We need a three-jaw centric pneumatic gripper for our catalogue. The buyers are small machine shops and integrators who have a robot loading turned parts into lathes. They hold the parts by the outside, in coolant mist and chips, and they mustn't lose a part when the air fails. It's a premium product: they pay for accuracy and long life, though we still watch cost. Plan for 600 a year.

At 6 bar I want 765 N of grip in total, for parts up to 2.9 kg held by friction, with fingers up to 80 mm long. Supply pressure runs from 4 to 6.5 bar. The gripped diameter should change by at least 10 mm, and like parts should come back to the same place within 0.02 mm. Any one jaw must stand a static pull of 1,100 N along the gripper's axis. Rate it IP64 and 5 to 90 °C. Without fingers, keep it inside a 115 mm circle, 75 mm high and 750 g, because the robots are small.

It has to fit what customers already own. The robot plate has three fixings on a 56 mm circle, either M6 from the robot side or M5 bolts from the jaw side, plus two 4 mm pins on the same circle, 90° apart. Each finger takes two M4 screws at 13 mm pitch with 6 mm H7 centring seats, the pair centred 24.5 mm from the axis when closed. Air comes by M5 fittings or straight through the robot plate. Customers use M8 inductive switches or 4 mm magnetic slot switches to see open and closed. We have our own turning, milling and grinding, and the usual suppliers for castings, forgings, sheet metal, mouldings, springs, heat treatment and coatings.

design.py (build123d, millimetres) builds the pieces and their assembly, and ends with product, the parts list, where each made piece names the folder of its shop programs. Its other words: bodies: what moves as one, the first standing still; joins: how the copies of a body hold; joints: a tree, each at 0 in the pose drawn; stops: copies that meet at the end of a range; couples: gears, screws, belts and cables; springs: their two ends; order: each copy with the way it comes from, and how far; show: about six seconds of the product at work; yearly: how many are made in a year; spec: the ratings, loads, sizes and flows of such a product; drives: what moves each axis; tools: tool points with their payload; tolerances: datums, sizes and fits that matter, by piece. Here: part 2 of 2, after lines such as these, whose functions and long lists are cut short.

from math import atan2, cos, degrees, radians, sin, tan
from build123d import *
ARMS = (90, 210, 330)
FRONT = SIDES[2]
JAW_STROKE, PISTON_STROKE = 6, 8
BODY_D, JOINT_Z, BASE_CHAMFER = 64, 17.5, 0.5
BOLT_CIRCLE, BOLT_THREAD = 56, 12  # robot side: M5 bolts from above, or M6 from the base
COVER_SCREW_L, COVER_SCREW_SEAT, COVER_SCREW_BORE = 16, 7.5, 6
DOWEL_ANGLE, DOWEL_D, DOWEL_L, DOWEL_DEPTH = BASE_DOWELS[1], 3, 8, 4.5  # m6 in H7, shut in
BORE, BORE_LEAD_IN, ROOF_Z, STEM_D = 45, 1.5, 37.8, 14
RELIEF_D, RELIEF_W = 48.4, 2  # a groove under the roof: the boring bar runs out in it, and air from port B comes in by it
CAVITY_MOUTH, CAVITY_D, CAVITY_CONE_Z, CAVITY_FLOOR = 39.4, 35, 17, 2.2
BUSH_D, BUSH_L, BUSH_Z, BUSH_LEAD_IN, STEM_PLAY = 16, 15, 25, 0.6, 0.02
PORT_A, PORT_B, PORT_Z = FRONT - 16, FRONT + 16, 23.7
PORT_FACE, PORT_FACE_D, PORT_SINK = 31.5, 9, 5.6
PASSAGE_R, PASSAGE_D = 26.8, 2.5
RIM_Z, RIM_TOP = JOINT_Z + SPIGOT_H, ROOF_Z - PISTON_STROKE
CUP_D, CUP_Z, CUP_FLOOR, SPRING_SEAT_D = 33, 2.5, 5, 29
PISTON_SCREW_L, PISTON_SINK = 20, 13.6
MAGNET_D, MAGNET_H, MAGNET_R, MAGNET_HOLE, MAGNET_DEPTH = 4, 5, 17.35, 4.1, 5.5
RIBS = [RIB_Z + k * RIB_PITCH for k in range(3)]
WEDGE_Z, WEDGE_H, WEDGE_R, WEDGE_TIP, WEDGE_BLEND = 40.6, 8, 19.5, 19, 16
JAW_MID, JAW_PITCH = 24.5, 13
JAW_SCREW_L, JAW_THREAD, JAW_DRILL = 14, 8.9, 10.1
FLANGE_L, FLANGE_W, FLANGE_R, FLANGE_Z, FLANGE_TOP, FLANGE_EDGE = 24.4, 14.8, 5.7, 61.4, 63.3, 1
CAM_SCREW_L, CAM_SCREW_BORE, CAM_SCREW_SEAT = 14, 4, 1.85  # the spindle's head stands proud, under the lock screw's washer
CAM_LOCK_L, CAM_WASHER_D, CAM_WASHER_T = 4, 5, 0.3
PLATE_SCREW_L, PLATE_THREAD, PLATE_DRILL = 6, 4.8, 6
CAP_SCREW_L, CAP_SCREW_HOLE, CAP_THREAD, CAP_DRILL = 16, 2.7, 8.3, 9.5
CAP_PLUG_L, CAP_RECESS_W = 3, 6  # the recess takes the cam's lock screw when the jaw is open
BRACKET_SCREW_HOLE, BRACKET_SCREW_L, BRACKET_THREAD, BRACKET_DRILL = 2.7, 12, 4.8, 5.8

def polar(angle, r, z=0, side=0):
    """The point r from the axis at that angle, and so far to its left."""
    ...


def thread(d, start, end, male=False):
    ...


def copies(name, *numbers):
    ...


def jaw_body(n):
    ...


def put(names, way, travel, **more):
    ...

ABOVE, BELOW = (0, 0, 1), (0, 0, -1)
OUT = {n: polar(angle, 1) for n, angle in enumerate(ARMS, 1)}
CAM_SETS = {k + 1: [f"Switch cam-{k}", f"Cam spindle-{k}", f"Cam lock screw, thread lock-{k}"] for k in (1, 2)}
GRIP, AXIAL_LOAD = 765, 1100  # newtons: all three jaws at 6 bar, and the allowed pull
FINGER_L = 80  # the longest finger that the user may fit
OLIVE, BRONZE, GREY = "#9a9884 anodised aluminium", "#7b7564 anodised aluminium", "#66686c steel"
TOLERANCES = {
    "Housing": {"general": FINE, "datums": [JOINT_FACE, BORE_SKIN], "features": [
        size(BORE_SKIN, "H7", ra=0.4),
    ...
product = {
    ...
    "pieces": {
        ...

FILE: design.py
        "Wedge": {"folder": "wedge", "material": "case-hardening steel 16MnCr5", "finish": "steel"},
        "Base jaw": {"folder": "base_jaw", "material": "case-hardening steel 16MnCr5", "finish": "steel"},
        "Closing spring": {"folder": "closing_spring", "material": "spring steel", "finish": "steel"},
        "Switch cam": {"folder": "switch_cam", "material": "free-cutting steel 11SMnPb30", "finish": "blackened steel"},
        "End cap": {"folder": "end_cap", "material": "aluminium 7075-T6", "finish": BRONZE},
        "Dust plate": {"folder": "dust_plate", "material": "stainless steel 304", "finish": GREY},
        "Shim": {"folder": "shim", "material": "stainless steel 304", "finish": GREY},
        "Intermediate jaw": {"folder": "intermediate_jaw", "material": "aluminium 7075-T6", "finish": OLIVE},
        "Centring sleeve": {"folder": "centring_sleeve", "material": "bearing steel 100Cr6", "finish": "steel"},
        "Sensor bracket": {"folder": "sensor_bracket", "material": "PA6-GF30", "finish": "black plastic"},
        "Blind plug": {"folder": "blind_plug", "material": "acetal (POM)", "finish": "black plastic"},
        "Piston screw, thread lock": {"bought": f"ISO10642 M6x{PISTON_SCREW_L}"},
        "Stem bush": {"bought": f"wrapped composite bush {STEM_D} x {BUSH_D} x {BUSH_L}", "material": "mild steel strip with sintered bronze and PTFE lining",
                      "finish": "tin-plated steel", "grams": 5.3},
        "Magnet": {"bought": f"MAGNET {MAGNET_D}x{MAGNET_H}"},  # grade N35H, which bears 90 C
        "Piston seal": {"bought": "X-ring 39.34 x 2.62 NBR, greased", "material": "rubber NBR", "finish": "black rubber", "grams": 0.9},
        "Stem seal": {"bought": "X-ring 14 x 1.78 NBR, greased", "material": "rubber NBR", "finish": "black rubber", "grams": 0.2},
        "Cover seal": {"bought": "O-ring 41 x 1.78 NBR, stretched into its groove", "material": "rubber NBR", "finish": "black rubber", "grams": 0.4},
        "Transfer seal": {"bought": "ORING 3x1", "material": "rubber NBR"},
        "Screw seal": {"bought": "ORING 7.5x1.5", "material": "rubber NBR"},
        "Sensor seal": {"bought": "ORING 7.5x1.5", "material": "rubber NBR"},
        "Jaw seal": {"bought": "O-ring 18 x 1.5 NBR, 50 Shore A, laid oblong", "material": "rubber NBR", "finish": "black rubber", "grams": 0.15},
        "Cover dowel": {"bought": f"ISO2338 {DOWEL_D}x{DOWEL_L}"},
        "Cover screw, thread lock": {"bought": f"ISO4762 M3x{COVER_SCREW_L}"},
        "Port plug, thread lock": {"bought": "ISO4026 M3x4", "finish": "stainless steel"},
        "Cam spindle": {"bought": f"ISO4762 M2x{CAM_SCREW_L}"},
        "Cam lock screw, thread lock": {"bought": f"socket screw M2 x {CAM_LOCK_L} with captive washer {CAM_WASHER_D} x {CAM_WASHER_T}, A2", "material": "stainless steel 304",
                                        "finish": "stainless steel", "grams": 0.25, "threads": [thread(2, (0, 0, 0), (0, 0, CAM_WASHER_T - CAM_LOCK_L), male=True)]},
        "Cap screw, thread lock": {"bought": f"ISO4762 M2.5x{CAP_SCREW_L}", "finish": "stainless steel"},
        "Cap plug, thread lock": {"bought": f"ISO4026 M2.5x{CAP_PLUG_L}", "finish": "#1d7f96 paint"},
        "Plate screw, thread lock": {"bought": f"countersunk screw ISO 14581 M2.5 x {PLATE_SCREW_L}, A2", "material": "stainless steel 304", "finish": "stainless steel",
                                     "grams": 0.3, "threads": [thread(2.5, (0, 0, -1.5), (0, 0, -PLATE_SCREW_L), male=True)]},
        "Washer": {"bought": "small washer ISO 7092 M4, 4.3 x 8 x 0.5, A2", "material": "stainless steel 304", "finish": "stainless steel", "grams": 0.14},
        # They only hold the intermediate jaws for shipping, at 0.5 N m; the user's finger screws take their place
        "Jaw screw": {"bought": f"ISO4762 M4x{JAW_SCREW_L}", "finish": "stainless steel"},
        # Tightened to 0.1 N m, which bears on the plastic with 13 MPa; the thread lock keeps them
        "Bracket screw, thread lock": {"bought": f"ISO10642 M2.5x{BRACKET_SCREW_L}", "finish": "stainless steel"},
    },
    # The cams are set by their spindles through the plugged holes in the caps, and ride with the jaws as if fixed
    "bodies": {
        "housing": ["Housing-1"],
        "piston": ["Piston-1", "Wedge-1", "Piston screw, thread lock-1", "Magnet-1", "Magnet-2", "Piston seal-1", "Screw seal-1"],
        **{f"jaw {n}": jaw_body(n) for n in OUT},
    },
    "joins": [
        ["Stem bush-1", "Housing-1", "press"], ["Magnet-1", "Piston-1", "glue"], ["Magnet-2", "Piston-1", "glue"],
        ["Blind plug-1", "Sensor bracket-1", "clamp"], ["Blind plug-2", "Sensor bracket-2", "clamp"],
    ],
    "joints": [
        {"name": "stroke", "type": "slide", "on": "housing", "moves": "piston", "at": [0, 0, RIM_Z], "axis": [0, 0, 1], "range": [0, PISTON_STROKE]},
        *({"name": f"jaw {n}", "type": "slide", "on": "housing", "moves": f"jaw {n}", "at": polar(angle, JAW_MID, RIBS[1]), "axis": OUT[n], "range": [0, JAW_STROKE]}
          for n, angle in enumerate(ARMS, 1)),
    ],
    "couples": [{"follows": f"jaw {n}", "drive": "stroke", "ratio": JAW_STROKE / PISTON_STROKE, "between": [f"Base jaw-{n}", "Wedge-1"]} for n in OUT],
    "stops": [
        {"joint": "stroke", "at": 0, "between": ["Piston-1", "Bottom cover-1"]},
        {"joint": "stroke", "at": PISTON_STROKE, "between": ["Piston-1", "Housing-1"]},
    ],
    "springs": [{"copy": "Closing spring-1", "from": ["piston", [0, 0, CUP_FLOOR]], "to": ["housing", [0, 0, ROOF_Z]]}],
    "drives": [{"joint": "stroke", "by": ["Housing-1", "Piston-1"], "rated": 860, "peak": 930, "speed": 300}],  # closing, at 6 and 6.5 bar
    # The tool point is the centre of the grip, over the plate; the three jaws carry the payload
    "tools": [{"on": "Dust plate-1", "at": [0, 0, FLANGE_TOP], "payload_kg": 2.9}],
    "order": [
        {"put": ["Housing-1"]},
        put("Stem seal-1", BELOW, 10),
        put("Stem bush-1", ABOVE, 35),
        put("Cover dowel-1", BELOW, 10),
        put("Base jaw-1", OUT[1], 40),
        *(step for n, (cam, screw, lock) in CAM_SETS.items() for step in (
            {"group": f"jaw {n}", "steps": [{"put": [f"Base jaw-{n}"]}, put(cam, BELOW, 10), put(screw, OUT[n], 16), put(lock, OUT[n], 12)]},
            put(f"@jaw {n}", OUT[n], 40))),
        # A setting ring round the arms stops the three jaws 12 out. The bush takes the stem before the hooks reach the funnels of the T-slots,
        # and the hooks draw the jaws in as the wedge goes down. Here the jaws stand aside for that move
        put("Wedge-1", ABOVE, 55, aside={copy: polar(angle, WEDGE_TIP) for n, angle in enumerate(ARMS, 1) for copy in [f"Base jaw-{n}", *CAM_SETS.get(n, [])]}),
        put("Screw seal-1", BELOW, 15),
        put("Closing spring-1", BELOW, 35),
        {"group": "piston", "steps": [{"put": ["Piston-1"]}, put(copies("Magnet", 1, 2), ABOVE, 8), put("Piston seal-1", ABOVE, 8)]},
        # The piston seats only with its flat on that of the stem; a press holds it against the spring until its screw is tight
        put("@piston", BELOW, 30),
        put("Piston screw, thread lock-1", BELOW, 25),
        {"group": "cover", "steps": [{"put": ["Bottom cover-1"]}, put("Cover seal-1", ABOVE, 8), put(copies("Transfer seal", 1, 2), ABOVE, 8)]},
        put("@cover", BELOW, 25),
        put(copies("Cover screw, thread lock", *range(1, 7)), BELOW, 25),
        put(copies("Port plug, thread lock", 1, 2), BELOW, 8),
        put("Port plug, thread lock-3", polar(FRONT, 1), 18),
        # The joints of housing, caps and dust plate get liquid flange sealant. The cap screws stay loose until the plate has drawn the caps flush
        *(step for n in OUT for step in (
            put(f"End cap-{n}", OUT[n], 15),
            put(copies("Cap screw, thread lock", 2 * n - 1, 2 * n), OUT[n], 22),
            put(copies("Cap plug, thread lock", 2 * n - 1, 2 * n), OUT[n], 6))),
        put("Dust plate-1", ABOVE, 10),
        put(copies("Plate screw, thread lock", *range(1, 10)), ABOVE, 10),
        put(copies("Centring sleeve", *range(1, 7)), ABOVE, 10),
        put(copies("Shim", *OUT), ABOVE, 10),
        *(step for n in OUT for step in (
            {"group": f"top {n}", "steps": [{"put": [f"Intermediate jaw-{n}"]}, put(f"Jaw seal-{n}", BELOW, 8)]},
            put(f"@top {n}", ABOVE, 10))),
        put(copies("Washer", *range(1, 7)), ABOVE, 5),
        put(copies("Jaw screw", *range(1, 7)), ABOVE, 18),
        # A plug, or a switch with sealant on its thread, is pushed home against the shoulder, and then clamped
        *(step for k in (1, 2) for step in (
            put(f"Sensor seal-{k}", BELOW, 40),
            put(f"Sensor bracket-{k}", BELOW, 40),
            put(f"Blind plug-{k}", BELOW, 42),
            put(copies("Bracket screw, thread lock", 2 * k - 1, 2 * k), OUT[k + 1], 25))),
    ],
    "show": [
        {"move": {"stroke": PISTON_STROKE}, "seconds": 1.2},
        {"move": {"stroke": PISTON_STROKE / 2}, "seconds": 1},
        {"move": {"stroke": PISTON_STROKE}, "seconds": 1},
        {"move": {"stroke": 0}, "seconds": 1.2},
        {"move": {"stroke": PISTON_STROKE}, "seconds": 0.8},
        {"move": {"stroke": 0}, "seconds": 0.8},
    ],
    "tolerances": TOLERANCES,
    "spec": {
        "grams": 630,
        "size": [97, 84, 68],
        "ip": 64,
        "celsius": [5, 90],
        "mates": [["Bottom cover-1", f"PCD {BOLT_CIRCLE}"], ["Bottom cover-1", "M6"], ["Housing-1", "M5"], ["Base jaw-1", "M4"]],
        "work": [{"drive": "stroke", "by": "fluid", "out": f"jaw {n}", "travel": JAW_STROKE, "newtons": GRIP / 3, "rated": 860} for n in OUT],
        "loads": [
            {"in": "Housing-1", "bar": 6.5},
            {"in": "Bottom cover-1", "bar": 6.5},
            *({"on": f"Intermediate jaw-{n}", "newtons": GRIP / 3, "way": OUT[n], "at": polar(angle, JAW_MID, FLANGE_TOP + FINGER_L)} for n, angle in enumerate(ARMS, 1)),
            {"on": "Intermediate jaw-1", "newtons": AXIAL_LOAD, "way": ABOVE, "at": polar(ARMS[0], JAW_MID, FLANGE_TOP)},
        ],
        "flows": [
            {"of": "air", "bar": 6, "in": polar(PORT_A, PORT_FACE - 1, PORT_Z), "out": polar(PORT_A, (CUP_D + CAVITY_MOUTH) / 4, JOINT_Z + 1), "bore": PASSAGE_D},
            {"of": "air", "bar": 6, "in": polar(PORT_B, PORT_FACE - 1, PORT_Z), "out": polar(PORT_B, MAGNET_R, ROOF_Z - 3), "bore": RELIEF_W},
        ],
    },
}
